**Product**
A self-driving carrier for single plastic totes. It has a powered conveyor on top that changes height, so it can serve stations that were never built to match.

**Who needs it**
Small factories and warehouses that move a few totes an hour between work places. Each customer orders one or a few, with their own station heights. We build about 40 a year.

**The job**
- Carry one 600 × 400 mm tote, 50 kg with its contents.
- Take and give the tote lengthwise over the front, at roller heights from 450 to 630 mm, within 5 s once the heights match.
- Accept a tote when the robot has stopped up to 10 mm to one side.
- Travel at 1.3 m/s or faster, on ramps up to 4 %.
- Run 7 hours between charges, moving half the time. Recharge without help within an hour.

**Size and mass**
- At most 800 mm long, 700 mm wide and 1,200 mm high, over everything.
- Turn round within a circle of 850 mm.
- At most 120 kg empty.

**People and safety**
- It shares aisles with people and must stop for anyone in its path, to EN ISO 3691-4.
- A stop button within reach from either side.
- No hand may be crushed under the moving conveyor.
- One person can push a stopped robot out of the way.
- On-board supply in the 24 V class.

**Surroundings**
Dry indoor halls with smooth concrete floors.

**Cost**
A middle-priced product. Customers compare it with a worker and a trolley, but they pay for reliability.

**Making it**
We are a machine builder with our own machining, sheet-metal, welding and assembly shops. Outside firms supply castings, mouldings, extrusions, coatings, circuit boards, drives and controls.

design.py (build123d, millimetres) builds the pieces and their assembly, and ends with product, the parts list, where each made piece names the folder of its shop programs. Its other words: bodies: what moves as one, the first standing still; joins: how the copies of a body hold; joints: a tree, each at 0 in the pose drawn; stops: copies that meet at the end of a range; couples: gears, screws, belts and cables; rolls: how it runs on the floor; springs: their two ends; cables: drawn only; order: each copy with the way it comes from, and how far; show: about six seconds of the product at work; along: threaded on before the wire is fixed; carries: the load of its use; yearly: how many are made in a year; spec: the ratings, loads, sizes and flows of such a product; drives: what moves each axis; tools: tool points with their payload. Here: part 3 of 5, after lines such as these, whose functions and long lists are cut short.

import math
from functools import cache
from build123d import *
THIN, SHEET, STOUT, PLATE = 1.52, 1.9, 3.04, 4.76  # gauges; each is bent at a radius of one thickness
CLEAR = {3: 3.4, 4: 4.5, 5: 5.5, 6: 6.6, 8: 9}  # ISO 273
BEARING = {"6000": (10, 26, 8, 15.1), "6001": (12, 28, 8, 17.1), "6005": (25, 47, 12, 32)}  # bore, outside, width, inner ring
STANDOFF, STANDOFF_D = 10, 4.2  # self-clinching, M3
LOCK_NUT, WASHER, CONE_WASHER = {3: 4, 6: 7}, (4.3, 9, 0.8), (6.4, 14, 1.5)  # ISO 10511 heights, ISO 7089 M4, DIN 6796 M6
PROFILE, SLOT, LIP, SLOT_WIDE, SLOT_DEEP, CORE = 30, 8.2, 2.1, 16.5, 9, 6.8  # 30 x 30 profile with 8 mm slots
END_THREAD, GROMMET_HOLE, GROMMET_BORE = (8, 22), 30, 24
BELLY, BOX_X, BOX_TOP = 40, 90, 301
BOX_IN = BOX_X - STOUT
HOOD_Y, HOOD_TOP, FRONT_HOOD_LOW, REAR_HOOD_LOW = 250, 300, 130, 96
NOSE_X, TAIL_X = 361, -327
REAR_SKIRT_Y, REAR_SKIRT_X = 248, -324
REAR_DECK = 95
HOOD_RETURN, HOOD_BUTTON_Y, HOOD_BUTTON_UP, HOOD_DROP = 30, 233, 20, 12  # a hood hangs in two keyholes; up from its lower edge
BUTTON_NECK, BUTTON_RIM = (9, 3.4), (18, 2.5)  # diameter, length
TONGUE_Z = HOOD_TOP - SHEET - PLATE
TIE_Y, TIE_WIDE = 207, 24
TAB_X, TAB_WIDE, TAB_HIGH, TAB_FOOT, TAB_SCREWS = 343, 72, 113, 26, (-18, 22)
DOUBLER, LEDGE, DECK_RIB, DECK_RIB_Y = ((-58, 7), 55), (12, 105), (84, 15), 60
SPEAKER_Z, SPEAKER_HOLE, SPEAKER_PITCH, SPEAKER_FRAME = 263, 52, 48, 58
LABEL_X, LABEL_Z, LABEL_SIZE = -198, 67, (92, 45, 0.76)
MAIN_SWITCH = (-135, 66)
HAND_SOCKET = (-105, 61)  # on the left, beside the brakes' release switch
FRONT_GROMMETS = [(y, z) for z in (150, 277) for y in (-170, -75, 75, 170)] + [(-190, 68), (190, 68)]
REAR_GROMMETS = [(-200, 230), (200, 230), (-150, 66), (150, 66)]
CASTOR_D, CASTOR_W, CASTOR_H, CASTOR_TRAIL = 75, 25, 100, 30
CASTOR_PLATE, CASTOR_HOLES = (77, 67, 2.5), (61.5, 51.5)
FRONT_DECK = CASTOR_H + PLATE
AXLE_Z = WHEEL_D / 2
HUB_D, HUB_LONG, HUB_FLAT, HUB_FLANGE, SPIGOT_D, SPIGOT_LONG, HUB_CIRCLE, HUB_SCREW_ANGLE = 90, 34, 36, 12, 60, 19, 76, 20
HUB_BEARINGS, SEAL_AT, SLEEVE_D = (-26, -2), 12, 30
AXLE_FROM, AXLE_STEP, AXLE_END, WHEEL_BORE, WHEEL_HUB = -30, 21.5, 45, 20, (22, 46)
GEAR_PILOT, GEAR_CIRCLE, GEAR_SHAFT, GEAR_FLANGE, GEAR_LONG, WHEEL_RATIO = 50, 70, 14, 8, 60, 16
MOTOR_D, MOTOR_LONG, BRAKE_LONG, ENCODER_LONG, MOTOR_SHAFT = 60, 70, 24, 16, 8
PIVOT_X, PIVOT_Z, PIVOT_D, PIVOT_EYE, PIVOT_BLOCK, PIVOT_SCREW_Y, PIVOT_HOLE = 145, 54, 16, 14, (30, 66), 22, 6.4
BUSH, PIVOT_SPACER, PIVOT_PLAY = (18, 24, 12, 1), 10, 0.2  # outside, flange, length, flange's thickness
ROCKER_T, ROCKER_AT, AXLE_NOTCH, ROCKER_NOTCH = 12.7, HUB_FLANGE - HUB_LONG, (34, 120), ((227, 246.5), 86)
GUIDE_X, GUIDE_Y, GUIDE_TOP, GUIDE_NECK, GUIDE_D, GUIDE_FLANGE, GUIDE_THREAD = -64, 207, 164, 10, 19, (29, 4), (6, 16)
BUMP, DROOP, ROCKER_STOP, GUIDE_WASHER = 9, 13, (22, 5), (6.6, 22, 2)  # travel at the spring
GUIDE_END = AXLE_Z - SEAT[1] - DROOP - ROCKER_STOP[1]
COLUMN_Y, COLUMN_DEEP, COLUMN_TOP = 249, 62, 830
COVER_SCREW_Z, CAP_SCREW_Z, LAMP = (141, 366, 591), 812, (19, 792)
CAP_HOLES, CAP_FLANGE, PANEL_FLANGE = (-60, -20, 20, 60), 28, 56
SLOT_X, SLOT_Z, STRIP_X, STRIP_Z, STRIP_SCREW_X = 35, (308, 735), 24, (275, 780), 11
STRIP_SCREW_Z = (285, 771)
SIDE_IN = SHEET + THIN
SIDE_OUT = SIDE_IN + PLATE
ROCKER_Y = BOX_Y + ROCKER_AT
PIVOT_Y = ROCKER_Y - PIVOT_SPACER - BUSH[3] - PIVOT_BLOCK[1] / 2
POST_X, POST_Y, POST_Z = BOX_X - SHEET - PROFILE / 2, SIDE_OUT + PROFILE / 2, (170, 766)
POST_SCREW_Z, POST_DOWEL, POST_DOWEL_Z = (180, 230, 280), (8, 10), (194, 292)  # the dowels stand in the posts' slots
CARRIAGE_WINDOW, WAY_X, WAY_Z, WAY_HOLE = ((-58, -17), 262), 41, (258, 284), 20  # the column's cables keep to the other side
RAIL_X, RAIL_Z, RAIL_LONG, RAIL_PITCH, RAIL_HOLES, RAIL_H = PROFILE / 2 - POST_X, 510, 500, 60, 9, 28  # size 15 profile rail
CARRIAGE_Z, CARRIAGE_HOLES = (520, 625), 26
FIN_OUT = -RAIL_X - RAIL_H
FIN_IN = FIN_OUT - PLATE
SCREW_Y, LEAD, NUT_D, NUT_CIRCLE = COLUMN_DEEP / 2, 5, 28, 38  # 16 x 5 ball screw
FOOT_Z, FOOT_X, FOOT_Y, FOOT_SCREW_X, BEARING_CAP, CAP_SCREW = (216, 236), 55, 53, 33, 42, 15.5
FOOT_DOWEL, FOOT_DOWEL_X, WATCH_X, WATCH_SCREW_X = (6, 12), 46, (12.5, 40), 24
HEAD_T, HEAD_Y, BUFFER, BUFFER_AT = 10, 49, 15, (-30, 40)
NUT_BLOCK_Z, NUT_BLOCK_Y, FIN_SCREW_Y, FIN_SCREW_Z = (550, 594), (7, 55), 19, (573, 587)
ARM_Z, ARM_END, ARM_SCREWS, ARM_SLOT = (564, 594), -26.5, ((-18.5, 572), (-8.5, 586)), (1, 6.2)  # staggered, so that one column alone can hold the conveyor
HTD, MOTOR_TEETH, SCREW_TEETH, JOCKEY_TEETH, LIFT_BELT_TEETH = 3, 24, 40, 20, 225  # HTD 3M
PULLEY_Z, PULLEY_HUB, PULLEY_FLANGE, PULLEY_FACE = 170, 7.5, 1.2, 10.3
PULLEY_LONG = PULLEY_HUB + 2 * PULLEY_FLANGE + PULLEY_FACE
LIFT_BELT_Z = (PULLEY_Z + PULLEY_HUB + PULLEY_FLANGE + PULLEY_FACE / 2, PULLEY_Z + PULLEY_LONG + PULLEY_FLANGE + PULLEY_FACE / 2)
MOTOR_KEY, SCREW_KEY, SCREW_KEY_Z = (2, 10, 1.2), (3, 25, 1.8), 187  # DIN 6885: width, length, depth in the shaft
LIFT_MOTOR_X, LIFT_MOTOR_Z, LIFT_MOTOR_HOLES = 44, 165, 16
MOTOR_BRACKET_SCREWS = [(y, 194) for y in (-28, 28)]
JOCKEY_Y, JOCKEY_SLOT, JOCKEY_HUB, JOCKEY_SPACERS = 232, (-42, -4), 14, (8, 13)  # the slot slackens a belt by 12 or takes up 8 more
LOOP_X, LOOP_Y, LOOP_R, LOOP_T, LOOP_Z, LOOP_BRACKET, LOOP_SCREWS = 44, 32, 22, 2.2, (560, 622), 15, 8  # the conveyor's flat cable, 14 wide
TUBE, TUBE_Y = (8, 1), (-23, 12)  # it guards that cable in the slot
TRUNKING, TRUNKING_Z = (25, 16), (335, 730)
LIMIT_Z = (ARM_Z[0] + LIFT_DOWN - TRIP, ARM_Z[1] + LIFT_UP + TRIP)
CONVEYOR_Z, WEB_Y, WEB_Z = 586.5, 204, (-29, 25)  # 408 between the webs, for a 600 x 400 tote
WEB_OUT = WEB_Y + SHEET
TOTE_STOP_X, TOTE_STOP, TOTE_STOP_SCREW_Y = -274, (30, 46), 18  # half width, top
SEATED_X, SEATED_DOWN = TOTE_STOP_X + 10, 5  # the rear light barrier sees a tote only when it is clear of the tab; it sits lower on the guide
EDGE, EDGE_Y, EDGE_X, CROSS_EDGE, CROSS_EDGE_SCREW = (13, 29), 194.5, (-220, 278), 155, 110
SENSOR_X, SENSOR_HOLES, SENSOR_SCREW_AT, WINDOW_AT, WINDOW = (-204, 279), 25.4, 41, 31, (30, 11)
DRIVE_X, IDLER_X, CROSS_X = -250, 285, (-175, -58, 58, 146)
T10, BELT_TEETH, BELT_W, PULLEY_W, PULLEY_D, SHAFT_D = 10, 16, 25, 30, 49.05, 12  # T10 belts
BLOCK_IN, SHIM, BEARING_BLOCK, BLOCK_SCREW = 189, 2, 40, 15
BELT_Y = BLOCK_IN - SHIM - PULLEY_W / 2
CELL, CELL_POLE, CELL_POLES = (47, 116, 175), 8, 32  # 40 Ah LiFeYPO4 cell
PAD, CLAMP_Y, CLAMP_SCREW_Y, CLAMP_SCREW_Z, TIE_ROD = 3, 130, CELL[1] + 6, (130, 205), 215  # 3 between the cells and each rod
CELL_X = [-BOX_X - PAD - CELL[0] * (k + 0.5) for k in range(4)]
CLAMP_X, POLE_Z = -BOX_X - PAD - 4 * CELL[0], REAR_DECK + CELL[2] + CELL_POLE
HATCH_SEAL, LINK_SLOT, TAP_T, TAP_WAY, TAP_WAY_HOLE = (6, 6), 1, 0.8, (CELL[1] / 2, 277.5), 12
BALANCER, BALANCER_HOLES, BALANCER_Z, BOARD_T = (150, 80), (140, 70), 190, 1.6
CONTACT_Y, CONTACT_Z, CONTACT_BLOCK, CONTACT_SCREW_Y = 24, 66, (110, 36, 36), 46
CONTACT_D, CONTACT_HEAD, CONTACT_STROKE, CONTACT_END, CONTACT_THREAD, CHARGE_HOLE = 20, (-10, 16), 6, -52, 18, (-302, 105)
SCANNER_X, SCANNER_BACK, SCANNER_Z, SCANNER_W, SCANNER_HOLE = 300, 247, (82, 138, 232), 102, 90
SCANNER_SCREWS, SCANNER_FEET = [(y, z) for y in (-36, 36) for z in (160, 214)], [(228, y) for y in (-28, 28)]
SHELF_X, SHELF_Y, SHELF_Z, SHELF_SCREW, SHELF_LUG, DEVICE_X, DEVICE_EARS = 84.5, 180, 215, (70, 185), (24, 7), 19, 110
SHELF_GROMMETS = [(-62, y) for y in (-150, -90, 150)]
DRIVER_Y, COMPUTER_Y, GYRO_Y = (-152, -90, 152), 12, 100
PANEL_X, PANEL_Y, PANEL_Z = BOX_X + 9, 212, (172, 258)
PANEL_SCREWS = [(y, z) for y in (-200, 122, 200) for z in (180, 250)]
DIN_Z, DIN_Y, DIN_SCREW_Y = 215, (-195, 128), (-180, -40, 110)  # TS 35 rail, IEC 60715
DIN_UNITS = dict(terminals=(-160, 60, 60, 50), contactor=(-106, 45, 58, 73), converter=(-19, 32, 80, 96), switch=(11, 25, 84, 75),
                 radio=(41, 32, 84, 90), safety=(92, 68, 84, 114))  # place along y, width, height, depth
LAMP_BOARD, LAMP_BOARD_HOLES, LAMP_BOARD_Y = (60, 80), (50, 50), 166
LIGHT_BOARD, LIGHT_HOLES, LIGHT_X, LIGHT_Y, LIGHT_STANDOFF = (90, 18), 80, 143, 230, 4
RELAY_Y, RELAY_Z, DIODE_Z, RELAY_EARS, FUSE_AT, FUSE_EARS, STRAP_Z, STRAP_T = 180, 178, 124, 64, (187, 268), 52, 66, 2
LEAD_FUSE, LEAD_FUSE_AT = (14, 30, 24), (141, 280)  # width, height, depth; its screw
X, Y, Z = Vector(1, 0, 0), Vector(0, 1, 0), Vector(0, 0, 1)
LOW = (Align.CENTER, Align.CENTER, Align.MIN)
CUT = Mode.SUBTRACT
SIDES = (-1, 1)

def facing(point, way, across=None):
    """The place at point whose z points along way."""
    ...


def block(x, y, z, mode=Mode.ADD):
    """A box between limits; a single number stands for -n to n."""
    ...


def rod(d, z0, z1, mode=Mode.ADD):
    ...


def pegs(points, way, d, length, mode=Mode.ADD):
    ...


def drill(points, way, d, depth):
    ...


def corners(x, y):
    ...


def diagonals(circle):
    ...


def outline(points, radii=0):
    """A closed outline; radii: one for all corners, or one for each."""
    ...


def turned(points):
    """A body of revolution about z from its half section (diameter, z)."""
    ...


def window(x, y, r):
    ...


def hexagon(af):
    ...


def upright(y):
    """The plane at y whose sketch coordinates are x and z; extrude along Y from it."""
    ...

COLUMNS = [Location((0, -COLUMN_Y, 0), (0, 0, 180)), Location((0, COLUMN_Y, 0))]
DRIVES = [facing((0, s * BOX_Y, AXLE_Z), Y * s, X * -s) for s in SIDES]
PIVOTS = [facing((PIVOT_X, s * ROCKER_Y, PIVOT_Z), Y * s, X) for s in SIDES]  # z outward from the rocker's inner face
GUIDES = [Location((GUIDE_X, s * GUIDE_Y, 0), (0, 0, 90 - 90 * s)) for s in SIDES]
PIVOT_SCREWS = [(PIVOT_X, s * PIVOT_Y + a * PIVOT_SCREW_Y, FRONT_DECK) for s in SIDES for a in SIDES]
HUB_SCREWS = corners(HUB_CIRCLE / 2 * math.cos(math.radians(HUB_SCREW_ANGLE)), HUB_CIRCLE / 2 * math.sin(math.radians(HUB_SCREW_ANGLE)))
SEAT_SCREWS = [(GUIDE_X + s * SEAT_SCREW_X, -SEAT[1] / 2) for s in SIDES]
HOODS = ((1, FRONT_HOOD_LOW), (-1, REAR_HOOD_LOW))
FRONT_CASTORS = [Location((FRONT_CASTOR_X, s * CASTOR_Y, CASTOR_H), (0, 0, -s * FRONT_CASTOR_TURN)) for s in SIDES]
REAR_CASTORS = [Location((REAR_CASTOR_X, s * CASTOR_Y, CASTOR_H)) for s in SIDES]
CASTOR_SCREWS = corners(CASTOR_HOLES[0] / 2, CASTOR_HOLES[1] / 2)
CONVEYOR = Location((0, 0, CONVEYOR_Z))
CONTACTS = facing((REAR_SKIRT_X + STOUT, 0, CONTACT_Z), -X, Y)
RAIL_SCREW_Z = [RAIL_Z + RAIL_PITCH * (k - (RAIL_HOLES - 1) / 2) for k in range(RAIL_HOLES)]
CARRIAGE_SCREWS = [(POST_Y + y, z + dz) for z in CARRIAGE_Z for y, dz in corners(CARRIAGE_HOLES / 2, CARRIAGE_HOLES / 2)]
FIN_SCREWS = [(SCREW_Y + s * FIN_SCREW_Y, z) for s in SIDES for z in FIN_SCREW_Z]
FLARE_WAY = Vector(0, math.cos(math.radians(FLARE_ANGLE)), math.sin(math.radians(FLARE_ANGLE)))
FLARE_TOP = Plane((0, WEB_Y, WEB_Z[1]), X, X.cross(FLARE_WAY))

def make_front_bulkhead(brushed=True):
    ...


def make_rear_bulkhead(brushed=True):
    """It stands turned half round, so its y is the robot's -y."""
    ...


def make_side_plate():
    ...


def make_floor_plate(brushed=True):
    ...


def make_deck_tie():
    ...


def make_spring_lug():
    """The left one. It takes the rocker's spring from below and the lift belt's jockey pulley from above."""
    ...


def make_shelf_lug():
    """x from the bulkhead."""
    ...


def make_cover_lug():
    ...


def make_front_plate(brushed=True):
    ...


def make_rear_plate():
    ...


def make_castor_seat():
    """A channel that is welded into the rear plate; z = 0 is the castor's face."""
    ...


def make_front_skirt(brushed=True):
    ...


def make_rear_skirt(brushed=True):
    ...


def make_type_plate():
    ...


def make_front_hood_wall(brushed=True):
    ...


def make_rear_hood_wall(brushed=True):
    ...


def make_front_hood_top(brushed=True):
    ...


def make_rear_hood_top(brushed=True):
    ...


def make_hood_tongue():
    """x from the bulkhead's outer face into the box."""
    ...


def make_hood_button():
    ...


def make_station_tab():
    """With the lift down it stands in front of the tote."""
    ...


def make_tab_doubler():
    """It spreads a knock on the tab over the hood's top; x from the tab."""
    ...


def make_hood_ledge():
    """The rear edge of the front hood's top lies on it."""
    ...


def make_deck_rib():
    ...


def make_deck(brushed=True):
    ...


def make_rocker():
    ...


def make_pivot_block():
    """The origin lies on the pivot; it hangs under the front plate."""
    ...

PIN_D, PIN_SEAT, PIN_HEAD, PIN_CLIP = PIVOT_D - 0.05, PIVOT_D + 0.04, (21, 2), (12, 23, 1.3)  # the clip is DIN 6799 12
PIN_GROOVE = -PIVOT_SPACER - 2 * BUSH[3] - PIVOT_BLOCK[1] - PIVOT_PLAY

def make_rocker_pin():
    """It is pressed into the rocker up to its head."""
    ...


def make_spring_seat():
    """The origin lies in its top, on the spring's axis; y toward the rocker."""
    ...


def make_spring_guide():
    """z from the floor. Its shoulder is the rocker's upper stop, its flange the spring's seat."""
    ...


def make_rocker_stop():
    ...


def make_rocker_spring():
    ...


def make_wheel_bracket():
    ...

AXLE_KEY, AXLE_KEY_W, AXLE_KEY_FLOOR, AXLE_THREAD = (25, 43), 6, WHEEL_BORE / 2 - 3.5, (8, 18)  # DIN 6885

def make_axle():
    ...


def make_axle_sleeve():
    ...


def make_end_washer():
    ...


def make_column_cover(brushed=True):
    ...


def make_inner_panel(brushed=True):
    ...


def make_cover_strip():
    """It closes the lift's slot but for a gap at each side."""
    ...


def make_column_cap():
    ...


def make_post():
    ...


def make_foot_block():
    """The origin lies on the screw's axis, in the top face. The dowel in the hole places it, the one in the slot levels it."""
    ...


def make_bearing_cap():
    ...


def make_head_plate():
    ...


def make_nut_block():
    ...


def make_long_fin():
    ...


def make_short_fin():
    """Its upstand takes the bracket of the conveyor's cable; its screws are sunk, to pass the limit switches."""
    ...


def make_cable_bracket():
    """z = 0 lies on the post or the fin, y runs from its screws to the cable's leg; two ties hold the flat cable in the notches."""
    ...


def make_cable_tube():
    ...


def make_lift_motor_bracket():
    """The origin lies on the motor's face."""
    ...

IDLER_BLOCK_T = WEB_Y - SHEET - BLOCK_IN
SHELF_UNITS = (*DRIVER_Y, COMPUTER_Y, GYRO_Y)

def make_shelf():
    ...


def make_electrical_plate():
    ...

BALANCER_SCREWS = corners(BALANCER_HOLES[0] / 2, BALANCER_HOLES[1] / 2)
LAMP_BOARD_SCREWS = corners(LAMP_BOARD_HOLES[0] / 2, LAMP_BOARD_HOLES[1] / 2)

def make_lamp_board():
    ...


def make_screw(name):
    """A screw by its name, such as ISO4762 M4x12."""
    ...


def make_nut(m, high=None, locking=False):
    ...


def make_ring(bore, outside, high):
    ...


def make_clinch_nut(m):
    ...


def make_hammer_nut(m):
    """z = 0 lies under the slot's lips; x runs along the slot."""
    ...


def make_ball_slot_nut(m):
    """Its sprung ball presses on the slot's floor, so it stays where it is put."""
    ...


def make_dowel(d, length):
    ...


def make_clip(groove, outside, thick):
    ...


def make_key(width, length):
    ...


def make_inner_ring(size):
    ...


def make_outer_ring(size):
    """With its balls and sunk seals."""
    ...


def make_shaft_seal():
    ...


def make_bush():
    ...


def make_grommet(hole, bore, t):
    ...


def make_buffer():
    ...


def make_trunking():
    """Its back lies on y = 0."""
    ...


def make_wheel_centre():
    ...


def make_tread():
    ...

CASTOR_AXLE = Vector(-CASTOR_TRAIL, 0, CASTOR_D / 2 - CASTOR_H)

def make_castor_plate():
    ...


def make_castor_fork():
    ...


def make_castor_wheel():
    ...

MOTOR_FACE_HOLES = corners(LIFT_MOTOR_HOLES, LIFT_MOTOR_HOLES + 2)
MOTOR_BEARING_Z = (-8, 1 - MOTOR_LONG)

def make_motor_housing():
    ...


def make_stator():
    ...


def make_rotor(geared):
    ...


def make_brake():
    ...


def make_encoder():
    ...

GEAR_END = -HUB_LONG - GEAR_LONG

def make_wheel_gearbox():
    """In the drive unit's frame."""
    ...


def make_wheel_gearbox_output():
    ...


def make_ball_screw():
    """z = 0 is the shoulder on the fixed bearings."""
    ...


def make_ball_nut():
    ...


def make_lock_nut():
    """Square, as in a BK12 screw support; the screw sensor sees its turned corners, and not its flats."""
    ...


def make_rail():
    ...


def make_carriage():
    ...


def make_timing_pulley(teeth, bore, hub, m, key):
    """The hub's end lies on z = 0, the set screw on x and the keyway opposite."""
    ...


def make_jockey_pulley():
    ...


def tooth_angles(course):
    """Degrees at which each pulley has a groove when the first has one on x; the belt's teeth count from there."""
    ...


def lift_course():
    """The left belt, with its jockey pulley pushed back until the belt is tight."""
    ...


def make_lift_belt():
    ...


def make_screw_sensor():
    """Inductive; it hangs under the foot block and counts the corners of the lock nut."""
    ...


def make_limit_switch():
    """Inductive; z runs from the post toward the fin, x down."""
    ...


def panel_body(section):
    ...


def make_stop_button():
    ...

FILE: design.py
@cache
def make_stop_head():
    with BuildPart() as head:
        revolve(Plane.XZ * outline([(0, 11), (11, 11), (15.5, 24), (0, 25.5)], [0, 0, 2, 0]), Axis.Z)
    return head.part


@cache
def make_push_button():
    return panel_body([(0, 3.5), (21, 3.5), (21, 2.5), (23, 2.5), (23, 4), (28, 4), (30, 2.5), (30, 0)])


@cache
def make_key_switch():
    with BuildPart() as switch:
        add(panel_body([(0, 8), (18, 8), (20, 4), (28, 4), (30, 2.5), (30, 0)]))
        block(1, 4, (1, 8), CUT)
    return switch.part


@cache
def make_hand_socket():
    """A hand battery's plug opens the wheel brakes through it when the pack is flat."""
    with BuildPart() as socket:
        add(turned([(0, -9), (6, -9), (6, 2), (16, 2), (17, 1), (17, 0), (12, 0), (12, -10), (9, -10), (9, -16), (0, -16)]))
        rod(2, -10, 0)  # its pin
    return socket.part


@cache
def make_antenna_socket():
    with BuildPart() as socket:
        add(turned([(0, 9), (9, 9), (9, 6), (16, 5), (30, 3.5), (31, 0), (22, 0), (22, -14), (9, -14), (9, -24), (0, -24)]))
    return socket.part


@cache
def make_antenna():
    with BuildPart() as antenna:
        rod(13, 9, 44)
        for z, wide, thick in ((44, 13, 12.9), (52, 14, 12), (57, 23, 11), (226, 19, 8)):
            with BuildSketch(Plane.XY.offset(z)):
                RectangleRounded(wide, thick, 0.49 * thick)
        loft(ruled=True)
        add(Pos(0, 0, 29) * make_ring(12, 14, 0.6), mode=CUT)  # the knuckle's seam
        pegs([(-6.8, 0, 36)], X, 3, 13.6)  # and its pin
        add(turned([(0, 44), (13, 44), (13, 62), (10, 84), (0, 84)]))  # the stem runs out into the paddle
    return antenna.part


@cache
def make_ring_nut(m, outside):
    with BuildPart() as nut:
        add(make_ring(m, outside, 5))
        with PolarLocations(outside / 2, 4):
            Box(2, 3, 12, mode=CUT)
    return nut.part


@cache
def make_lamp_nut():
    with BuildPart() as nut:
        extrude(hexagon(17), 4)
        rod(12, 0, 4, CUT)
    return nut.part


@cache
def make_turn_lamp():
    with BuildPart() as lamp:
        add(turned([(0, 4), (9, 3.6), (16, 2.4), (20, 0), (12, 0), (12, -10), (0, -10)]))
    return lamp.part


@cache
def make_speaker():
    with BuildPart() as speaker:
        extrude(window(SPEAKER_FRAME / 2, SPEAKER_FRAME / 2, 4), -1.5)
        add(turned([(0, -1), (54, -1), (32, -18), (40, -18), (40, -32), (0, -32)]))
        add(turned([(0, 0), (SPEAKER_HOLE - 1, 0), (SPEAKER_HOLE - 3, -2), (16, -12), (10, -9), (0, -8)]), mode=CUT)  # cone and dust cap
        drill(corners(SPEAKER_PITCH / 2, SPEAKER_PITCH / 2), -Z, CLEAR[3], 1.5)
    return speaker.part


# ================================================================ electrical units
@cache
def make_cell():
    with BuildPart() as cell:
        extrude(window(CELL[0] / 2, CELL[1] / 2, 3), CELL[2])
        with Locations(*[(0, s * CELL[1] / 2, CELL[2] / 2) for s in SIDES]), GridLocations(10, 1, 4, 1):
            Box(5, 3, CELL[2] - 24, mode=CUT)  # ribs
        poles = [(0, s * CELL_POLES, CELL[2]) for s in SIDES]
        pegs(poles, Z, 18, CELL_POLE)
        drill([(x, y, z + CELL_POLE) for x, y, z in poles], -Z, 6, 13)
        rod(20, CELL[2], CELL[2] + 4)  # vent
    return cell.part


@cache
def make_thermistor():
    with BuildPart() as probe:
        extrude(window(4, 9, 2), 5)
    return probe.part


@cache
def make_scanner():
    """Hung upside down; the mirror turns about z, and z is from the floor."""
    back, half = SCANNER_BACK - SCANNER_X, SCANNER_W / 2
    with BuildPart() as scanner:
        extrude(Pos(0, 0, SCANNER_Z[1]) * outline([(back, -half), (-back, -half), (-back, half), (back, half)], [4, 44, 44, 4]), SCANNER_Z[2] - SCANNER_Z[1])
        drill([(back, y, z) for y, z in SCANNER_SCREWS], X, 5, 10)
        pegs([(back + 15, y, SCANNER_Z[2]) for y in (-20, 20)], Z, 15, 10)  # M12 plugs
    return scanner.part


@cache
def make_scanner_optics():
    with BuildPart() as optics:
        add(turned([(0, SCANNER_Z[0]), (78, SCANNER_Z[0]), (84, SCANNER_Z[0] + 3), (84, FRONT_DECK + 2), (78, FRONT_DECK + 2), (94, SCANNER_Z[1]), (0, SCANNER_Z[1])]))
    return optics.part


@cache
def make_shelf_unit(wide, high, fins, sockets):
    """A finned case on a foot with two ears; its plugs stand in a row along x on the top."""
    with BuildPart() as unit:
        extrude(window(DEVICE_EARS / 2 + 6, wide / 2, 3), 3)
        block(DEVICE_EARS / 2 - 7, wide / 2, (3, high))
        drill([(s * DEVICE_EARS / 2, 0) for s in SIDES], Z, CLEAR[4], 3)
        for k in range(fins):
            for s in SIDES:
                block(DEVICE_EARS / 2, (s * (11 + 6 * k), s * (14 + 6 * k)), (high - 8, high), CUT)
        with Locations((0, 0, high)), GridLocations(19, 1, sockets, 1):
            Box(14, 11, 8, align=LOW)
    return unit.part


@cache
def make_din_rail():
    half = [(12.5, 1), (12.5, 7.5), (17.5, 7.5), (17.5, 6.5), (13.5, 6.5), (13.5, 0)]
    with BuildPart() as rail:
        extrude(upright(DIN_Y[0]) * outline([(x, z) for z, x in half] + [(x, -z) for z, x in half[::-1]]), DIN_Y[1] - DIN_Y[0], Y)
        drill([(0, y, 0) for y in DIN_SCREW_Y], X, CLEAR[4], 1)
    return rail.part


@cache
def make_din_unit(kind):
    """x = 0 lies on the rail's lips, which its foot clips round; the terminals lie in the steps above and below."""
    _, wide, high, deep = DIN_UNITS[kind]
    step = 0.55 * deep
    with BuildPart() as unit:
        half = [(0, 17.5), (-1, 17.5), (-1, 16.8), (-3.5, 17.8), (-3.5, high / 2), (step, high / 2), (step, high / 2 - 12), (deep, high / 2 - 14)]
        extrude(upright(0) * outline(half + [(x, -z) for x, z in half[::-1]]), wide / 2, both=True)
        count = int(wide // 10)
        with Locations(*[facing((step, 0, s * (high / 2 - 6)), X, Y) for s in SIDES]), GridLocations(10, 1, count, 1):
            Hole(2.2, 4)  # clamp screws
        if kind == "terminals":
            with Locations((deep, 0, 0)), GridLocations(1, 10, 1, count - 1):
                Box(deep, 0.8, high, mode=CUT)
        else:
            block((deep - 1, deep), wide / 2 - 4, high / 2 - 20, CUT)
    return unit.part


@cache
def make_power_unit(ears, wide, high, deep):
    """Contactor, diode, fuse holder or shunt: z runs from the bulkhead, and two covered terminals stand on its end."""
    with BuildPart() as unit:
        extrude(window(ears / 2 + 5, 9, 3), 3)
        extrude(window(wide / 2, high / 2, 4), deep)
        pegs([(s * (wide / 2 - 9), 0, deep) for s in SIDES], Z, 16, 20)
        drill([(s * ears / 2, 0) for s in SIDES], Z, CLEAR[4], 3)
    return unit.part


@cache
def make_lead_fuse():
    """A covered blade fuse holder on one ear: z runs from the bulkhead, y down from its screw to the end where both leads leave."""
    wide, high, deep = LEAD_FUSE
    with BuildPart() as holder:
        extrude(window(wide / 2, (-wide / 2, high), 3), 3)
        extrude(window(wide / 2, (wide / 2, wide / 2 + high), 3), deep)
        drill([(0, 0)], Z, CLEAR[4], 3)
    return holder.part


@cache
def make_conveyor_driver():
    with BuildPart() as unit:
        extrude(window(62, 12, 3), 3)
        extrude(window(46, 13, 3), 18)
        drill([(s * 54, 0) for s in SIDES], Z, CLEAR[4], 3)
        pegs([(x, 0, 18) for x in (-33, -11, 11, 33)], Z, 11, 6)
    return unit.part


# ================================================================ places
def on(frames, points, way=Z, across=None):
    """A place at each point of each frame, with z along way."""
    return [frame * facing(p, way, across) for frame in frames for p in points]


def paired(frames, place):
    """place(s) for both sides of each frame."""
    return [frame * p for frame in frames for s in SIDES for p in place(s)]


BASE = [Location()]
CASTORS = FRONT_CASTORS + REAR_CASTORS
FORKS = [Location(c.position) for c in CASTORS]
MOTORS = [d * Pos(0, 0, GEAR_END) for d in DRIVES]
LIFT_MOTOR = Location((LIFT_MOTOR_X, 0, LIFT_MOTOR_Z), (0, 0, 180))
SCREW_AXES = [c * Pos(0, SCREW_Y, 0) for c in COLUMNS]
CAPS = [c * Pos(0, SCREW_Y, COLUMN_TOP) for c in COLUMNS]
LIFT_BELTS = [Location((0, 0, z), (90 - 90 * s, 0, 0)) for s, z in zip(SIDES, LIFT_BELT_Z)]
JOCKEY_X, (_, JOCKEY_TURN, SCREW_TURN) = lift_course()[1][0].X, tooth_angles(lift_course())
MOTOR_PULLEYS = [Location((LIFT_MOTOR_X, 0, PULLEY_Z)), Location((LIFT_MOTOR_X, 0, PULLEY_Z + 2 * PULLEY_LONG), (180, 0, 0))]
SCREW_SHAFTS = [Location((0, s * (COLUMN_Y + SCREW_Y), 0), (0, 0, s * SCREW_TURN)) for s in SIDES]
SCREW_PULLEYS = [shaft * Pos(0, 0, z - LIFT_BELT_Z[0] + PULLEY_Z) for shaft, z in zip(SCREW_SHAFTS, LIFT_BELT_Z)]
JOCKEY_POSTS = [Location((JOCKEY_X, s * JOCKEY_Y, GUIDE_TOP + PLATE)) for s in SIDES]
JOCKEYS = [post * Location((0, 0, sum(JOCKEY_SPACERS[:k + 1]) + JOCKEY_HUB / 2), (0, 0, SIDES[k] * JOCKEY_TURN)) for k, post in enumerate(JOCKEY_POSTS)]
LIMITS = [COLUMNS[1] * facing((-RAIL_X, POST_Y, z), -X, -Z) for z in LIMIT_Z]
BELT_MOTOR = CONVEYOR * facing((DRIVE_X, -WEB_OUT, 0), -Y, X)
BEARING_BLOCKS = [CONVEYOR * facing((DRIVE_X, s * BLOCK_IN, 0), Y * s, X) for s in SIDES]
DRIVE_PULLEYS = on([CONVEYOR], [(DRIVE_X, s * BELT_Y, 0) for s in SIDES], Y, Z)
IDLERS = [p * Rot(0, 0, 180 / BELT_TEETH) for p in on([CONVEYOR], [(IDLER_X, s * BELT_Y, 0) for s in SIDES], Y, Z)]
TENSIONERS = [CONVEYOR * facing((IDLER_X, s * WEB_Y, 0), Y * s, X) for s in SIDES]  # z outward from the web's inner face
COLLAR_AT = -SHEET - IDLER_BLOCK_T - PULLEY_W - 2 * SHIM - 12
SENSORS = [CONVEYOR * facing(point, way, across) for point, way, across in (
    (Vector(SENSOR_X[1], -WEB_Y, WEB_Z[1]) + Vector(0, -FLARE_WAY.Y, FLARE_WAY.Z) * SENSOR_SCREW_AT, Vector(0, FLARE_WAY.Z, FLARE_WAY.Y), -X),
    (Vector(SEATED_X, WEB_Y, WEB_Z[1]) + FLARE_WAY * (SENSOR_SCREW_AT - SEATED_DOWN), FLARE_TOP.z_dir, X))]
CONVEYOR_DRIVER = CONVEYOR * facing((CROSS_X[2] - PROFILE / 2, 0, 0), -X, Y)
CELL_AT = [(x, s * CELL[1] / 2) for s in SIDES for x in CELL_X]
INNER_POLE, OUTER_POLE = CELL[1] / 2 - CELL_POLES, CELL[1] / 2 + CELL_POLES
LINKS = [((CELL_X[k] + CELL_X[k + 1]) / 2, s * y, POLE_Z) for s in SIDES for k, y in enumerate((OUTER_POLE, INNER_POLE, OUTER_POLE))]
POLE_LUGS = [Location((CELL_X[0], s * INNER_POLE, POLE_Z), (0, 0, s * 68)) for s in SIDES]
PINS = [CONTACTS * Pos(s * CONTACT_Y, 0, 0) for s in SIDES]
PIN_LUGS = [CONTACTS * facing((s * CONTACT_Y, 0, -CONTACT_BLOCK[2] - 4), -Z, X * s) for s in SIDES]
RELAYS = on(BASE, [(-BOX_X, s * RELAY_Y, RELAY_Z) for s in SIDES], -X, Y)
FUSES = on(BASE, [(-BOX_X, s * FUSE_AT[0], FUSE_AT[1]) for s in SIDES], -X, Y)
LEAD_FUSES = on(BASE, [(-BOX_X, s * LEAD_FUSE_AT[0], LEAD_FUSE_AT[1]) for s in SIDES], -X, Y)
DIODE = facing((-BOX_X, RELAY_Y, DIODE_Z), -X, Y)
DIN_X = PANEL_X + SHEET + 7.5
BALANCER_AT = facing((CLAMP_X - STANDOFF, 0, BALANCER_Z), -X, -Y)
LAMP_BOARD_AT = facing((PANEL_X + STANDOFF, LAMP_BOARD_Y, DIN_Z), X, Y)
BOARD_SEATS = on([LAMP_BOARD_AT], LAMP_BOARD_SCREWS) + on([BALANCER_AT], BALANCER_SCREWS)
LIGHTS = [facing((a * LIGHT_X, s * LIGHT_Y, z - LIGHT_STANDOFF), -Z, X * a) for a, z in ((1, CASTOR_H), (-1, REAR_DECK - PLATE)) for s in SIDES]
SPEAKER = facing((NOSE_X - SHEET, 0, SPEAKER_Z), X, Y)
MAIN_SWITCH_AT = facing((MAIN_SWITCH[0], -REAR_SKIRT_Y, MAIN_SWITCH[1]), -Y, X)
RELEASE_AT = facing((MAIN_SWITCH[0], REAR_SKIRT_Y, MAIN_SWITCH[1]), Y, X)
HAND_SOCKET_AT = facing((HAND_SOCKET[0], REAR_SKIRT_Y, HAND_SOCKET[1]), Y, X)
LAMPS = paired(COLUMNS, lambda s: [facing((s * BOX_X, *LAMP), X * s, Z)])
ANTENNAS, BUTTONS, STOPS = ([Location((x, s * (COLUMN_Y + SCREW_Y), COLUMN_TOP)) for s in SIDES for x in xs] for xs in (CAP_HOLES[:1], CAP_HOLES[1:3], CAP_HOLES[3:]))
ANTENNA_TURN = (27, 117)
TAB_SEATS = on(BASE, [(TAB_X + TAB_SCREWS[0], s * TAB_SCREWS[1], HOOD_TOP - SHEET - PLATE) for s in SIDES], -Z)
CARRIAGE_SEATS = on(COLUMNS, [(-FIN_IN, y, z) for y, z in CARRIAGE_SCREWS], X)
TAP_POLES = [(0, INNER_POLE, 135), (1, OUTER_POLE, -135), (2, INNER_POLE, 135), (2, OUTER_POLE, -135), (3, INNER_POLE, 90)]  # cell, pole, the lead's way
TAP_POLES += [(k, -y, -turn) for k, y, turn in TAP_POLES[3::-1]]
TAPS = [Location((CELL_X[k], y, POLE_Z + SHEET), (0, 0, turn)) for k, y, turn in TAP_POLES]
POLES = on(BASE, [(x, y + s * CELL_POLES, POLE_Z + SHEET + TAP_T * any((CELL_X[k], at) == (x, y + s * CELL_POLES) for k, at, _ in TAP_POLES)) for x, y in CELL_AT for s in SIDES])
CABLE_BRACKETS = [COLUMNS[0] * facing((-RAIL_X, POST_Y, LOOP_Z[0]), -X, Z), COLUMNS[0] * facing((FIN_OUT, 2 * LOOP_Y - POST_Y, LOOP_Z[1]), X, Z)]
HOOD_BUTTONS = [facing((a * BOX_X, s * HOOD_BUTTON_Y, low + HOOD_BUTTON_UP), X * -a) for a, low in HOODS for s in SIDES]
TONGUES = [Location((a * BOX_X, s * HOOD_BUTTON_Y, TONGUE_Z), (0, 0, 90 + 90 * a)) for a, _ in HOODS for s in SIDES]
SIDE_EDGES = [CONVEYOR * Pos(0, s * EDGE_Y, -PROFILE / 2) for s in SIDES]
CROSS_EDGES = [CONVEYOR * Location((x, 0, -PROFILE / 2), (0, 0, 90)) for x in CROSS_X[::3]]
EDGE_SEATS = [edge * facing((x, 0, 0), -Z, Y) for edge in SIDE_EDGES for x in CROSS_X[::3]] + on(CROSS_EDGES, [(s * CROSS_EDGE_SCREW, 0, 0) for s in SIDES], -Z, X)
TOTE_STOP_SEATS = on([CONVEYOR], [(CROSS_X[0], s * TOTE_STOP_SCREW_Y, PROFILE / 2) for s in SIDES], Z, Y)
NIP_GUARDS = [CONVEYOR * facing((x, s * BELT_Y, 0), Y * -a, X * a) for s in SIDES for x, a in ((DRIVE_X, 1), (IDLER_X, -1))]

SCREWS = {  # the standard part behind each name
    "Castor screw": "ISO7380 M6x16", "Pivot screw": "ISO10642 M6x20", "Guide screw": "ISO7380 M6x16", "Seat screw": "ISO4762 M5x25",
    "Gearbox screw": "ISO4762 M5x16", "Bracket screw": "ISO4762 M6x25", "Wheel screw": "ISO7380 M8x20",
    "Lift motor screw": "ISO4762 M4x10", "Motor bracket screw": "ISO7380 M5x10", "Motor pulley screw": "ISO4026 M4x4", "Screw pulley screw": "ISO4026 M5x8",
    "Jockey screw": "ISO4762 M6x45", "Screw sensor screw": "ISO4762 M3x12", "Tongue screw": "ISO7380 M4x10", "Tote stop screw": "ISO7380 M6x12", "Edge screw": "ISO7380 M4x10",
    "Rail screw": "ISO4762 M4x16", "Post screw": "ISO4762 M6x12", "Foot screw": "ISO4762 M8x20", "Bearing cap screw": "ISO4762 M4x10", "Ball nut screw": "ISO4762 M5x20",
    "Fin screw": "ISO4762 M5x14", "Sunk fin screw": "ISO10642 M5x14", "Carriage screw": "ISO4762 M4x10", "Head screw": "ISO7380 M8x25", "Limit switch screw": "ISO4762 M4x12", "Clip screw": "ISO7380 M4x8",
    "Upper strip screw": "ISO7380 M3x10", "Lower strip screw": "ISO7380 M3x6", "Cap screw": "ISO7380 M4x8", "Cover screw": "ISO7380 M4x10",
    "Hood screw": "ISO7380 M5x10", "Tab screw": "ISO7380 M4x12", "Speaker screw": "ISO7380 M3x8", "Deck screw": "ISO7380 M5x8",
    "Shelf screw": "ISO7380 M4x8", "Unit screw": "ISO4762 M4x8", "Plate screw": "ISO7380 M4x16", "DIN rail screw": "ISO7380 M4x6", "Board screw": "ISO4762 M3x8",
    "Light screw": "ISO4762 M3x10",
    "Scanner screw": "ISO4762 M5x10", "Scanner foot screw": "ISO4762 M5x8", "Power unit screw": "ISO4762 M4x8", "Strap screw": "ISO7380 M5x8",
    "Tie rod": f"ROD M6x{TIE_ROD}", "Pole screw": "ISO4017 M6x12", "Lid screw": "ISO7380 M4x8", "Contact block screw": "ISO7380 M5x16",
    "Frame screw": "ISO7380 M8x16", "Carrier screw": "ISO7380 M8x25", "Arm screw": "ISO4762 M6x16", "Wear strip screw": "ISO10642 M4x12", "Nip guard screw": "ISO10642 M4x16",
    "Belt gearbox screw": "ISO4762 M4x50", "Bearing block screw": "ISO7380 M4x10", "Drive pulley screw": "ISO4026 M4x12",
    "Slider screw": "ISO10642 M5x16", "Jack screw": "ISO4017 M5x35", "Collar screw": "ISO4026 M6x8", "Sensor screw": "ISO4762 M3x8", "Driver screw": "ISO4762 M4x10",
}


def screws(name, places):
    return [p * make_screw(SCREWS[name]) for p in places]


def each(piece, places):
    return [p * piece for p in places]


if __name__ == "__main__":
    assembly = Compound(children=[
        # chassis
        Location((0, 0, BELLY)) * make_floor_plate(),  # Floor plate-1
        Location((BOX_X, 0, 0)) * make_front_bulkhead(),  # Front bulkhead-1
        Location((-BOX_X, 0, 0), (0, 0, 180)) * make_rear_bulkhead(),  # Rear bulkhead-1
        *[c * Pos(0, SIDE_IN, 0) * make_side_plate() for c in COLUMNS],  # Side plate
        *[Location((0, s * TIE_Y, BOX_TOP - PLATE)) * make_deck_tie() for s in SIDES],  # Deck tie
        *each(make_cover_lug(), paired(COLUMNS, lambda s: [facing((s * BOX_X, SIDE_OUT, COVER_SCREW_Z[0]), Z * s, X * s)])),  # Cover lug
        *each(make_clinch_nut(4), paired(COLUMNS, lambda s: [facing((s * BOX_IN, POST_Y, COVER_SCREW_Z[0]), X * -s)])),  # Lug nut
        *[Location((a * BOX_IN, s * SHELF_SCREW[1], SHELF_Z - PLATE), (0, 0, 90 + 90 * a)) * make_shelf_lug() for a in SIDES for s in SIDES],  # Shelf lug
        *[t * Pos(STOUT, 0, -PLATE) * make_shelf_lug() for t in TONGUES],  # Tongue lug
        *[Location((0, 0, GUIDE_TOP + PLATE * (s < 0)), (90 - 90 * s, 0, 0)) * make_spring_lug() for s in SIDES],  # Spring lug
        *each(make_castor_seat(), REAR_CASTORS),  # Castor seat
        Location((BOX_X, 0, HOOD_TOP - SHEET - STOUT)) * make_hood_ledge(),  # Hood ledge-1
        Location((0, 0, CASTOR_H)) * make_front_plate(),  # Front plate-1
        Location((0, 0, BELLY)) * make_front_skirt(),  # Front skirt-1
        Location((0, 0, REAR_DECK - PLATE)) * make_rear_plate(),  # Rear plate-1
        Location((0, 0, BELLY)) * make_rear_skirt(),  # Rear skirt-1
        facing((LABEL_X, -REAR_SKIRT_Y, LABEL_Z), -Y, X) * make_type_plate(),  # Type plate-1
        *each(make_grommet(GROMMET_HOLE, GROMMET_BORE, STOUT), on(BASE, [(BOX_IN, *p) for p in FRONT_GROMMETS], X) + on(BASE, [(-BOX_IN, *p) for p in REAR_GROMMETS], -X)),  # Bulkhead grommet
        *each(make_grommet(WAY_HOLE, 15, PLATE), on(BASE, [(CHARGE_HOLE[0], s * CHARGE_HOLE[1], REAR_DECK - PLATE) for s in SIDES]) + on(COLUMNS, [(WAY_X, SIDE_IN, z) for z in WAY_Z], Y)),  # Plate grommet
        # castors and rockers
        *each(make_castor_plate(), CASTORS),  # Castor plate
        *each(make_castor_fork(), FORKS),  # Castor fork
        *each(make_castor_wheel(), on(FORKS, [CASTOR_AXLE], Y)),  # Castor wheel
        *screws("Castor screw", on(FRONT_CASTORS, [(x, y, PLATE) for x, y in CASTOR_SCREWS]) + on(REAR_CASTORS, [(x, y, STOUT) for x, y in CASTOR_SCREWS])),  # Castor screw
        *each(make_nut(6, locking=True), on(CASTORS, [(x, y, -CASTOR_PLATE[2]) for x, y in CASTOR_SCREWS], -Z, X)),  # Castor nut
        *[facing((0, s * (ROCKER_Y + ROCKER_T / 2) + ROCKER_T / 2, AXLE_Z), -Y, X) * make_rocker() for s in SIDES],  # Rocker
        *[Location((PIVOT_X, s * PIVOT_Y, PIVOT_Z)) * make_pivot_block() for s in SIDES],  # Pivot block
        *each(make_bush(), [facing((PIVOT_X, s * PIVOT_Y + a * PIVOT_BLOCK[1] / 2, PIVOT_Z), Y * a) for s in SIDES for a in SIDES]),  # Rocker bush
        *each(make_rocker_pin(), PIVOTS),  # Rocker pin
        *each(make_ring(PIVOT_D + 0.1, 22, PIVOT_SPACER), on(PIVOTS, [(0, 0, 0)], -Z)),  # Rocker spacer
        *each(make_clip(*PIN_CLIP), on(PIVOTS, [(0, 0, PIN_GROOVE - 0.05)], -Z, X)),  # Rocker clip
        *screws("Pivot screw", on(BASE, PIVOT_SCREWS)),  # Pivot screw
        *[g * Pos(0, 0, AXLE_Z) * make_spring_seat() for g in GUIDES],  # Spring seat
        *screws("Seat screw", paired(BASE, lambda s: [facing((x, s * (ROCKER_Y + ROCKER_T), AXLE_Z + z), Y * s) for x, z in SEAT_SCREWS])),  # Seat screw
        *each(make_rocker_stop(), on(GUIDES, [(0, 0, GUIDE_END)])),  # Rocker stop
        *each(make_rocker_spring(), on(GUIDES, [(0, 0, AXLE_Z)])),  # Rocker spring
        *each(make_spring_guide(), GUIDES),  # Spring guide
        *each(make_ring(*GUIDE_WASHER), on(GUIDES, [(0, 0, GUIDE_END)], -Z)),  # Guide washer
        *screws("Guide screw", on(GUIDES, [(0, 0, GUIDE_END - GUIDE_WASHER[2])], -Z) + on(GUIDES, [(0, 0, GUIDE_TOP + PLATE)])),  # Guide screw
        # drive units
        *each(make_wheel_bracket(), DRIVES),  # Wheel bracket
        *each(make_outer_ring("6005"), on(DRIVES, [(0, 0, z) for z in HUB_BEARINGS])),  # Wheel bearing
        *each(make_inner_ring("6005"), on(DRIVES, [(0, 0, z) for z in HUB_BEARINGS])),  # Wheel bearing inner ring
        *each(make_shaft_seal(), on(DRIVES, [(0, 0, SEAL_AT)])),  # Wheel seal
        *each(make_axle(), DRIVES),  # Axle
        *each(make_axle_sleeve(), on(DRIVES, [(0, 0, z + BEARING["6005"][2]) for z in HUB_BEARINGS])),  # Axle sleeve
        *each(make_key(AXLE_KEY_W, AXLE_KEY[1] - AXLE_KEY[0]), on(DRIVES, [(0, AXLE_KEY_FLOOR, sum(AXLE_KEY) / 2)], Y, Z)),  # Wheel key
        *each(make_wheel_centre(), DRIVES),  # Wheel centre
        *each(make_tread(), DRIVES),  # Tread
        *each(make_end_washer(), on(DRIVES, [(0, 0, WHEEL_HUB[1])])),  # End washer
        *screws("Wheel screw", on(DRIVES, [(0, 0, WHEEL_HUB[1] + STOUT)])),  # Wheel screw
        *screws("Bracket screw", on(DRIVES, [(x, y, ROCKER_AT + ROCKER_T) for x, y in HUB_SCREWS])),  # Bracket screw
        *screws("Gearbox screw", on(DRIVES, [(x, y, -HUB_LONG - GEAR_FLANGE) for x, y in diagonals(GEAR_CIRCLE)], -Z)),  # Gearbox screw
        *each(make_wheel_gearbox(), DRIVES),  # Wheel gearbox
        *each(make_wheel_gearbox_output(), DRIVES),  # Wheel gearbox output
        *each(make_motor_housing(), MOTORS),  # Wheel motor
        *each(make_stator(), MOTORS),  # Wheel motor stator
        *each(make_rotor(True), MOTORS),  # Wheel motor rotor
        *each(make_ring(MOTOR_SHAFT + 0.1, 22, 7), on(MOTORS, [(0, 0, z) for z in MOTOR_BEARING_Z])),  # Wheel motor bearing
        *each(make_brake(), MOTORS),  # Wheel brake
        *each(make_encoder(), MOTORS),  # Wheel encoder
        # lift motor
        Location((LIFT_MOTOR_X, 0, LIFT_MOTOR_Z)) * make_lift_motor_bracket(),  # Lift motor bracket-1
        *each(make_clinch_nut(5), on(BASE, [(BOX_X, y, z) for y, z in MOTOR_BRACKET_SCREWS], X)),  # Motor bracket nut
        *screws("Motor bracket screw", on(BASE, [(BOX_IN - STOUT, y, z) for y, z in MOTOR_BRACKET_SCREWS], -X)),  # Motor bracket screw
        LIFT_MOTOR * make_motor_housing(),  # Lift motor-1
        LIFT_MOTOR * make_stator(),  # Lift motor stator-1
        LIFT_MOTOR * make_rotor(False),  # Lift motor rotor-1
        *each(make_ring(MOTOR_SHAFT + 0.1, 22, 7), on([LIFT_MOTOR], [(0, 0, z) for z in MOTOR_BEARING_Z])),  # Lift motor bearing
        LIFT_MOTOR * make_brake(),  # Lift brake-1
        LIFT_MOTOR * make_encoder(),  # Lift encoder-1
        *screws("Lift motor screw", on([LIFT_MOTOR], [(x, y, STOUT) for x, y in MOTOR_FACE_HOLES])),  # Lift motor screw
        *each(make_key(*MOTOR_KEY[:2]), on(MOTOR_PULLEYS, [(MOTOR_KEY[2] - MOTOR_SHAFT / 2, 0, PULLEY_LONG / 2)], -X, Z)),  # Motor key
        *each(make_timing_pulley(MOTOR_TEETH, MOTOR_SHAFT, 16, 4, MOTOR_KEY), MOTOR_PULLEYS),  # Motor pulley
        *screws("Motor pulley screw", on(MOTOR_PULLEYS, [(MOTOR_SHAFT / 2 + 4, 0, PULLEY_HUB / 2)], X)),  # Motor pulley screw
        *each(make_lift_belt(), LIFT_BELTS),  # Lift belt
        *each(make_jockey_pulley(), JOCKEYS),  # Jockey pulley
        *each(make_ring(6.05, 9, JOCKEY_HUB), on(JOCKEYS, [(0, 0, -JOCKEY_HUB / 2)])),  # Jockey hub
        *each(make_ring(6.2, 14, JOCKEY_SPACERS[0]), JOCKEY_POSTS),  # Jockey foot
        *[p * Pos(0, 0, JOCKEY_SPACERS[0] + z) * make_ring(6.2, 10, JOCKEY_SPACERS[1]) for p, z in zip(JOCKEY_POSTS, (JOCKEY_HUB, 0))],  # Jockey spacer
        *screws("Jockey screw", on(JOCKEY_POSTS, [(0, 0, sum(JOCKEY_SPACERS) + JOCKEY_HUB)])),  # Jockey screw
        *each(make_hammer_nut(6), on(JOCKEY_POSTS, [(0, 0, -PLATE)], Z, X)),  # Jockey nut
        # masts
        *each(make_dowel(*POST_DOWEL), on(COLUMNS, [(s * POST_X, SIDE_IN, z) for s in SIDES for z in POST_DOWEL_Z], Y)),  # Post dowel
        *each(make_dowel(*FOOT_DOWEL), on(COLUMNS, [(s * FOOT_DOWEL_X, SIDE_IN, sum(FOOT_Z) / 2) for s in SIDES], Y)),  # Foot dowel
        *each(make_post(), on(COLUMNS, [(s * POST_X, POST_Y, POST_Z[0]) for s in SIDES], Z, X)),  # Post
        *each(make_hammer_nut(6), on(COLUMNS, [(s * POST_X, SIDE_OUT + LIP, z) for s in SIDES for z in POST_SCREW_Z], -Y, Z)),  # Post nut
        *screws("Post screw", on(COLUMNS, [(s * POST_X, SIDE_IN, z) for s in SIDES for z in POST_SCREW_Z], -Y)),  # Post screw
        *each(make_rail(), on(COLUMNS, [(RAIL_X, POST_Y, RAIL_Z)], X, Z)),  # Rail
        *each(make_carriage(), on(COLUMNS, [(RAIL_X, POST_Y, z) for z in CARRIAGE_Z], X, Z)),  # Carriage
        *each(make_hammer_nut(4), on(COLUMNS, [(RAIL_X - LIP, POST_Y, z) for z in RAIL_SCREW_Z], X, Z)),  # Rail nut
        *screws("Rail screw", on(COLUMNS, [(RAIL_X + 9.7, POST_Y, z) for z in RAIL_SCREW_Z], X)),  # Rail screw
        *[a * Pos(0, 0, FOOT_Z[1]) * make_foot_block() for a in SCREW_AXES],  # Foot block
        *screws("Foot screw", on(COLUMNS, [(s * FOOT_SCREW_X, SIDE_IN, sum(FOOT_Z) / 2) for s in SIDES], -Y)),  # Foot screw
        *each(make_outer_ring("6001"), on(SCREW_AXES, [(0, 0, FOOT_Z[1] - k * BEARING["6001"][2]) for k in (2, 1)])),  # Thrust bearing
        *each(make_inner_ring("6001"), on(SCREW_AXES, [(0, 0, FOOT_Z[1] - k * BEARING["6001"][2]) for k in (2, 1)])),  # Thrust bearing inner ring
        *[a * Pos(0, 0, FOOT_Z[1]) * make_bearing_cap() for a in SCREW_AXES],  # Bearing cap
        *screws("Bearing cap screw", on(SCREW_AXES, [(x, y, FOOT_Z[1] + STOUT) for x, y in corners(CAP_SCREW, CAP_SCREW)])),  # Bearing cap screw
        *[a * Pos(0, 0, FOOT_Z[1]) * make_ball_screw() for a in SCREW_SHAFTS],  # Ball screw
        *each(make_lock_nut(), on(SCREW_AXES, [(0, 0, FOOT_Z[1] - 2 * BEARING["6001"][2])], -Z)),  # Lock nut
        *[a * Pos(0, 0, FOOT_Z[0]) * make_screw_sensor() for a in SCREW_AXES],  # Screw sensor
        *screws("Screw sensor screw", on(SCREW_AXES, [(WATCH_SCREW_X, 0, FOOT_Z[0] - 5)], -Z)),  # Screw sensor screw
        *each(make_key(*SCREW_KEY[:2]), on(SCREW_SHAFTS, [(SCREW_KEY[2] - 5, 0, SCREW_KEY_Z)], -X, Z)),  # Screw key
        *each(make_timing_pulley(SCREW_TEETH, 10, 28, 5, SCREW_KEY), SCREW_PULLEYS),  # Screw pulley
        *screws("Screw pulley screw", on(SCREW_PULLEYS, [(5 + 8, 0, PULLEY_HUB / 2)], X)),  # Screw pulley screw
        *[a * Pos(0, 0, NUT_BLOCK_Z[0]) * make_ball_nut() for a in SCREW_AXES],  # Ball nut
        *[a * Pos(0, 0, NUT_BLOCK_Z[0]) * make_nut_block() for a in SCREW_AXES],  # Nut block
        *screws("Ball nut screw", on(SCREW_AXES, [(x, y, NUT_BLOCK_Z[0] - 10) for x, y in diagonals(NUT_CIRCLE)], -Z)),  # Ball nut screw
        *[c * Pos(-FIN_OUT, 0, ARM_Z[0]) * make_long_fin() for c in COLUMNS],  # Long fin
        *[c * Pos(FIN_IN, 0, ARM_Z[0]) * make_short_fin() for c in COLUMNS],  # Short fin
        *screws("Fin screw", on(COLUMNS, [(-FIN_OUT, y, z) for y, z in FIN_SCREWS], -X)),  # Fin screw
        *screws("Sunk fin screw", on(COLUMNS, [(FIN_OUT, y, z) for y, z in FIN_SCREWS], X)),  # Sunk fin screw
        *each(make_ring(*WASHER), CARRIAGE_SEATS),  # Carriage washer
        *screws("Carriage screw", on(CARRIAGE_SEATS, [(0, 0, WASHER[2])])),  # Carriage screw
        *[a * Pos(0, 0, POST_Z[1]) * make_head_plate() for a in SCREW_AXES],  # Head plate
        *each(make_outer_ring("6000"), on(SCREW_AXES, [(0, 0, POST_Z[1])])),  # Head bearing
        *each(make_inner_ring("6000"), on(SCREW_AXES, [(0, 0, POST_Z[1])])),  # Head bearing inner ring
        *each(make_clip(9.6, 14, 1), on(SCREW_AXES, [(0, 0, POST_Z[1] + 8.05)], Z, X)),  # Circlip
        *screws("Head screw", on(COLUMNS, [(s * POST_X, POST_Y, POST_Z[1] + HEAD_T) for s in SIDES])),  # Head screw
        *each(make_buffer(), paired(COLUMNS, lambda s: [facing((*BUFFER_AT, FOOT_Z[1] if s < 0 else POST_Z[1]), Z * -s)])),  # Buffer
        *each(make_limit_switch(), LIMITS),  # Limit switch
        *each(make_hammer_nut(4), on(LIMITS, [(18, 0, -LIP)], Z, X)),  # Limit switch nut
        *screws("Limit switch screw", on(LIMITS, [(18, 0, 6)])),  # Limit switch screw
        *each(make_cable_bracket(), CABLE_BRACKETS),  # Cable bracket
        *each(make_hammer_nut(4), on(CABLE_BRACKETS[:1], [(s * LOOP_SCREWS, 0, -LIP) for s in SIDES], Z, X)),  # Clip nut
        *screws("Clip screw", on(CABLE_BRACKETS, [(s * LOOP_SCREWS, 0, SHEET) for s in SIDES])),  # Clip screw
        COLUMNS[0] * facing((FIN_IN + TUBE[0] / 2 + 0.2, 0, ARM_Z[1] + TUBE[0] / 2), Y) * make_cable_tube(),  # Cable tube-1
        *[c * Pos(POST_X, SIDE_OUT + PROFILE, TRUNKING_Z[0]) * make_trunking() for c in COLUMNS],  # Trunking
        # column covers and fittings
        *[c * Pos(0, 0, BOX_TOP) * make_inner_panel() for c in COLUMNS],  # Inner panel
        *[c * Pos(0, SHEET, STRIP_Z[0]) * make_cover_strip() for c in COLUMNS],  # Cover strip
        *screws("Upper strip screw", on(COLUMNS, [(s * STRIP_SCREW_X, 0, STRIP_SCREW_Z[1]) for s in SIDES], -Y)),  # Upper strip screw
        *screws("Lower strip screw", on(COLUMNS, [(s * STRIP_SCREW_X, SHEET, STRIP_SCREW_Z[0]) for s in SIDES], -Y)),  # Lower strip screw
        *each(make_column_cap(), CAPS),  # Column cap
        *each(make_clinch_nut(4), paired(COLUMNS, lambda s: [facing((s * (BOX_X - SHEET - STOUT), POST_Y, CAP_SCREW_Z), X * -s)])),  # Cap nut
        *screws("Cap screw", paired(COLUMNS, lambda s: [facing((s * BOX_X, POST_Y, CAP_SCREW_Z), X * s)])),  # Cap screw
        *[c * Pos(0, 0, BELLY) * make_column_cover() for c in COLUMNS],  # Column cover
        *screws("Cover screw", paired(COLUMNS, lambda s: [facing((s * (BOX_X + SHEET), POST_Y, z), X * s) for z in COVER_SCREW_Z])),  # Cover screw
        *each(make_ball_slot_nut(4), paired(COLUMNS, lambda s: [facing((s * (BOX_X - SHEET - LIP), POST_Y, z), X * s, Z) for z in COVER_SCREW_Z[1:]])),  # Cover nut
        *each(make_stop_button(), STOPS),  # Stop button
        *each(make_stop_head(), STOPS),  # Stop button head
        *each(make_push_button(), BUTTONS),  # Push button
        *each(make_antenna_socket(), ANTENNAS),  # Antenna socket
        *[a * Rot(0, 0, turn) * make_antenna() for a, turn in zip(ANTENNAS, ANTENNA_TURN)],  # Antenna
        *each(make_ring_nut(22, 29), on(CAPS, [(x, 0, -STOUT) for x in CAP_HOLES], -Z) + on([MAIN_SWITCH_AT, RELEASE_AT], [(0, 0, -STOUT)], -Z)),  # Ring nut
        *each(make_turn_lamp(), LAMPS),  # Turn lamp
        *each(make_lamp_nut(), on(LAMPS, [(0, 0, -SHEET)], -Z, Y) + on([HAND_SOCKET_AT], [(0, 0, -STOUT)], -Z, Y)),  # Lamp nut
        # hoods and deck
        Location((0, 0, FRONT_HOOD_LOW)) * make_front_hood_wall(),  # Front hood wall-1
        Location((0, 0, HOOD_TOP - SHEET)) * make_front_hood_top(),  # Front hood top-1
        Location((0, 0, REAR_HOOD_LOW)) * make_rear_hood_wall(),  # Rear hood wall-1
        Location((0, 0, HOOD_TOP - SHEET)) * make_rear_hood_top(),  # Rear hood top-1
        *each(make_hood_tongue(), TONGUES),  # Hood tongue
        *screws("Tongue screw", on(TONGUES, [(BOX_X - SHELF_SCREW[0], 0, PLATE)])),  # Tongue screw
        *each(make_clinch_nut(5), on(HOOD_BUTTONS, [(0, 0, -SHEET)], -Z)),  # Hood nut
        *each(make_hood_button(), HOOD_BUTTONS),  # Hood button
        *screws("Hood screw", on(HOOD_BUTTONS, [(0, 0, BUTTON_NECK[1] + BUTTON_RIM[1])])),  # Hood screw
        Location((TAB_X, 0, HOOD_TOP)) * make_station_tab(),  # Station tab-1
        Location((TAB_X, 0, HOOD_TOP - SHEET - PLATE)) * make_tab_doubler(),  # Tab doubler-1
        *each(make_ring(*WASHER), TAB_SEATS),  # Tab washer
        *screws("Tab screw", on(TAB_SEATS, [(0, 0, WASHER[2])])),  # Tab screw
        SPEAKER * make_speaker(),  # Loudspeaker-1
        *screws("Speaker screw", on([SPEAKER], [(x, y, SHEET) for x, y in corners(SPEAKER_PITCH / 2, SPEAKER_PITCH / 2)])),  # Speaker screw
        *each(make_nut(3, locking=True), on([SPEAKER], [(x, y, -1.5) for x, y in corners(SPEAKER_PITCH / 2, SPEAKER_PITCH / 2)], -Z)),  # Speaker nut
        Location((0, 0, BOX_TOP)) * make_deck(),  # Deck-1
        *[Location((0, s * DECK_RIB_Y, BOX_TOP)) * make_deck_rib() for s in SIDES],  # Deck rib
        *screws("Deck screw", on(BASE, [(0, s * TIE_Y, BOX_TOP + STOUT) for s in SIDES])),  # Deck screw
        # controls
        Location((0, 0, SHELF_Z)) * make_shelf(),  # Shelf-1
        *[Location((*p, SHELF_Z)) * make_grommet(GROMMET_HOLE, GROMMET_BORE, SHEET) for p in SHELF_GROMMETS],  # Shelf grommet
        *screws("Shelf screw", on(BASE, [(x, y, SHELF_Z + SHEET) for x, y in corners(*SHELF_SCREW)])),  # Shelf screw
        *each(make_clinch_nut(4), on(BASE, [(DEVICE_X + a * DEVICE_EARS / 2, y, SHELF_Z) for y in SHELF_UNITS for a in SIDES], -Z)),  # Unit nut
        *[Location((DEVICE_X, y, SHELF_Z + SHEET)) * make_shelf_unit(54, 28, 2, 5) for y in DRIVER_Y],  # Servo driver
        Location((DEVICE_X, COMPUTER_Y, SHELF_Z + SHEET)) * make_shelf_unit(124, 40, 8, 5),  # Computer-1
        Location((DEVICE_X, GYRO_Y, SHELF_Z + SHEET)) * make_shelf_unit(30, 18, 0, 1),  # Gyro-1
        *screws("Unit screw", on(BASE, [(DEVICE_X + a * DEVICE_EARS / 2, y, SHELF_Z + SHEET + 3) for y in SHELF_UNITS for a in SIDES])),  # Unit screw
        Location((PANEL_X, 0, DIN_Z)) * make_electrical_plate(),  # Electrical plate-1
        *each(make_ring(4.3, 8, PANEL_X - BOX_X), on(BASE, [(BOX_X, *p) for p in PANEL_SCREWS], X)),  # Plate spacer
        *each(make_clinch_nut(4), on(BASE, [(BOX_IN, *p) for p in PANEL_SCREWS], -X)),  # Plate nut
        *screws("Plate screw", on(BASE, [(PANEL_X + SHEET, *p) for p in PANEL_SCREWS], X)),  # Plate screw
        Location((PANEL_X + SHEET, 0, DIN_Z)) * make_din_rail(),  # DIN rail-1
        *each(make_clinch_nut(4), on(BASE, [(PANEL_X, y, DIN_Z) for y in DIN_SCREW_Y], -X)),  # DIN rail nut
        *screws("DIN rail screw", on(BASE, [(PANEL_X + SHEET + 1, y, DIN_Z) for y in DIN_SCREW_Y], X)),  # DIN rail screw
        Location((DIN_X, DIN_UNITS["terminals"][0], DIN_Z)) * make_din_unit("terminals"),  # Fused terminals-1
        *[Location((DIN_X, DIN_UNITS["contactor"][0] + k * (DIN_UNITS["contactor"][1] + 1), DIN_Z)) * make_din_unit("contactor") for k in (0, 1)],  # Safety contactor
        Location((DIN_X, DIN_UNITS["converter"][0], DIN_Z)) * make_din_unit("converter"),  # DC converter-1
        Location((DIN_X, DIN_UNITS["switch"][0], DIN_Z)) * make_din_unit("switch"),  # Network switch-1
        Location((DIN_X, DIN_UNITS["radio"][0], DIN_Z)) * make_din_unit("radio"),  # Radio-1
        Location((DIN_X, DIN_UNITS["safety"][0], DIN_Z)) * make_din_unit("safety"),  # Safety controller-1
        LAMP_BOARD_AT * make_lamp_board(),  # Lamp board-1
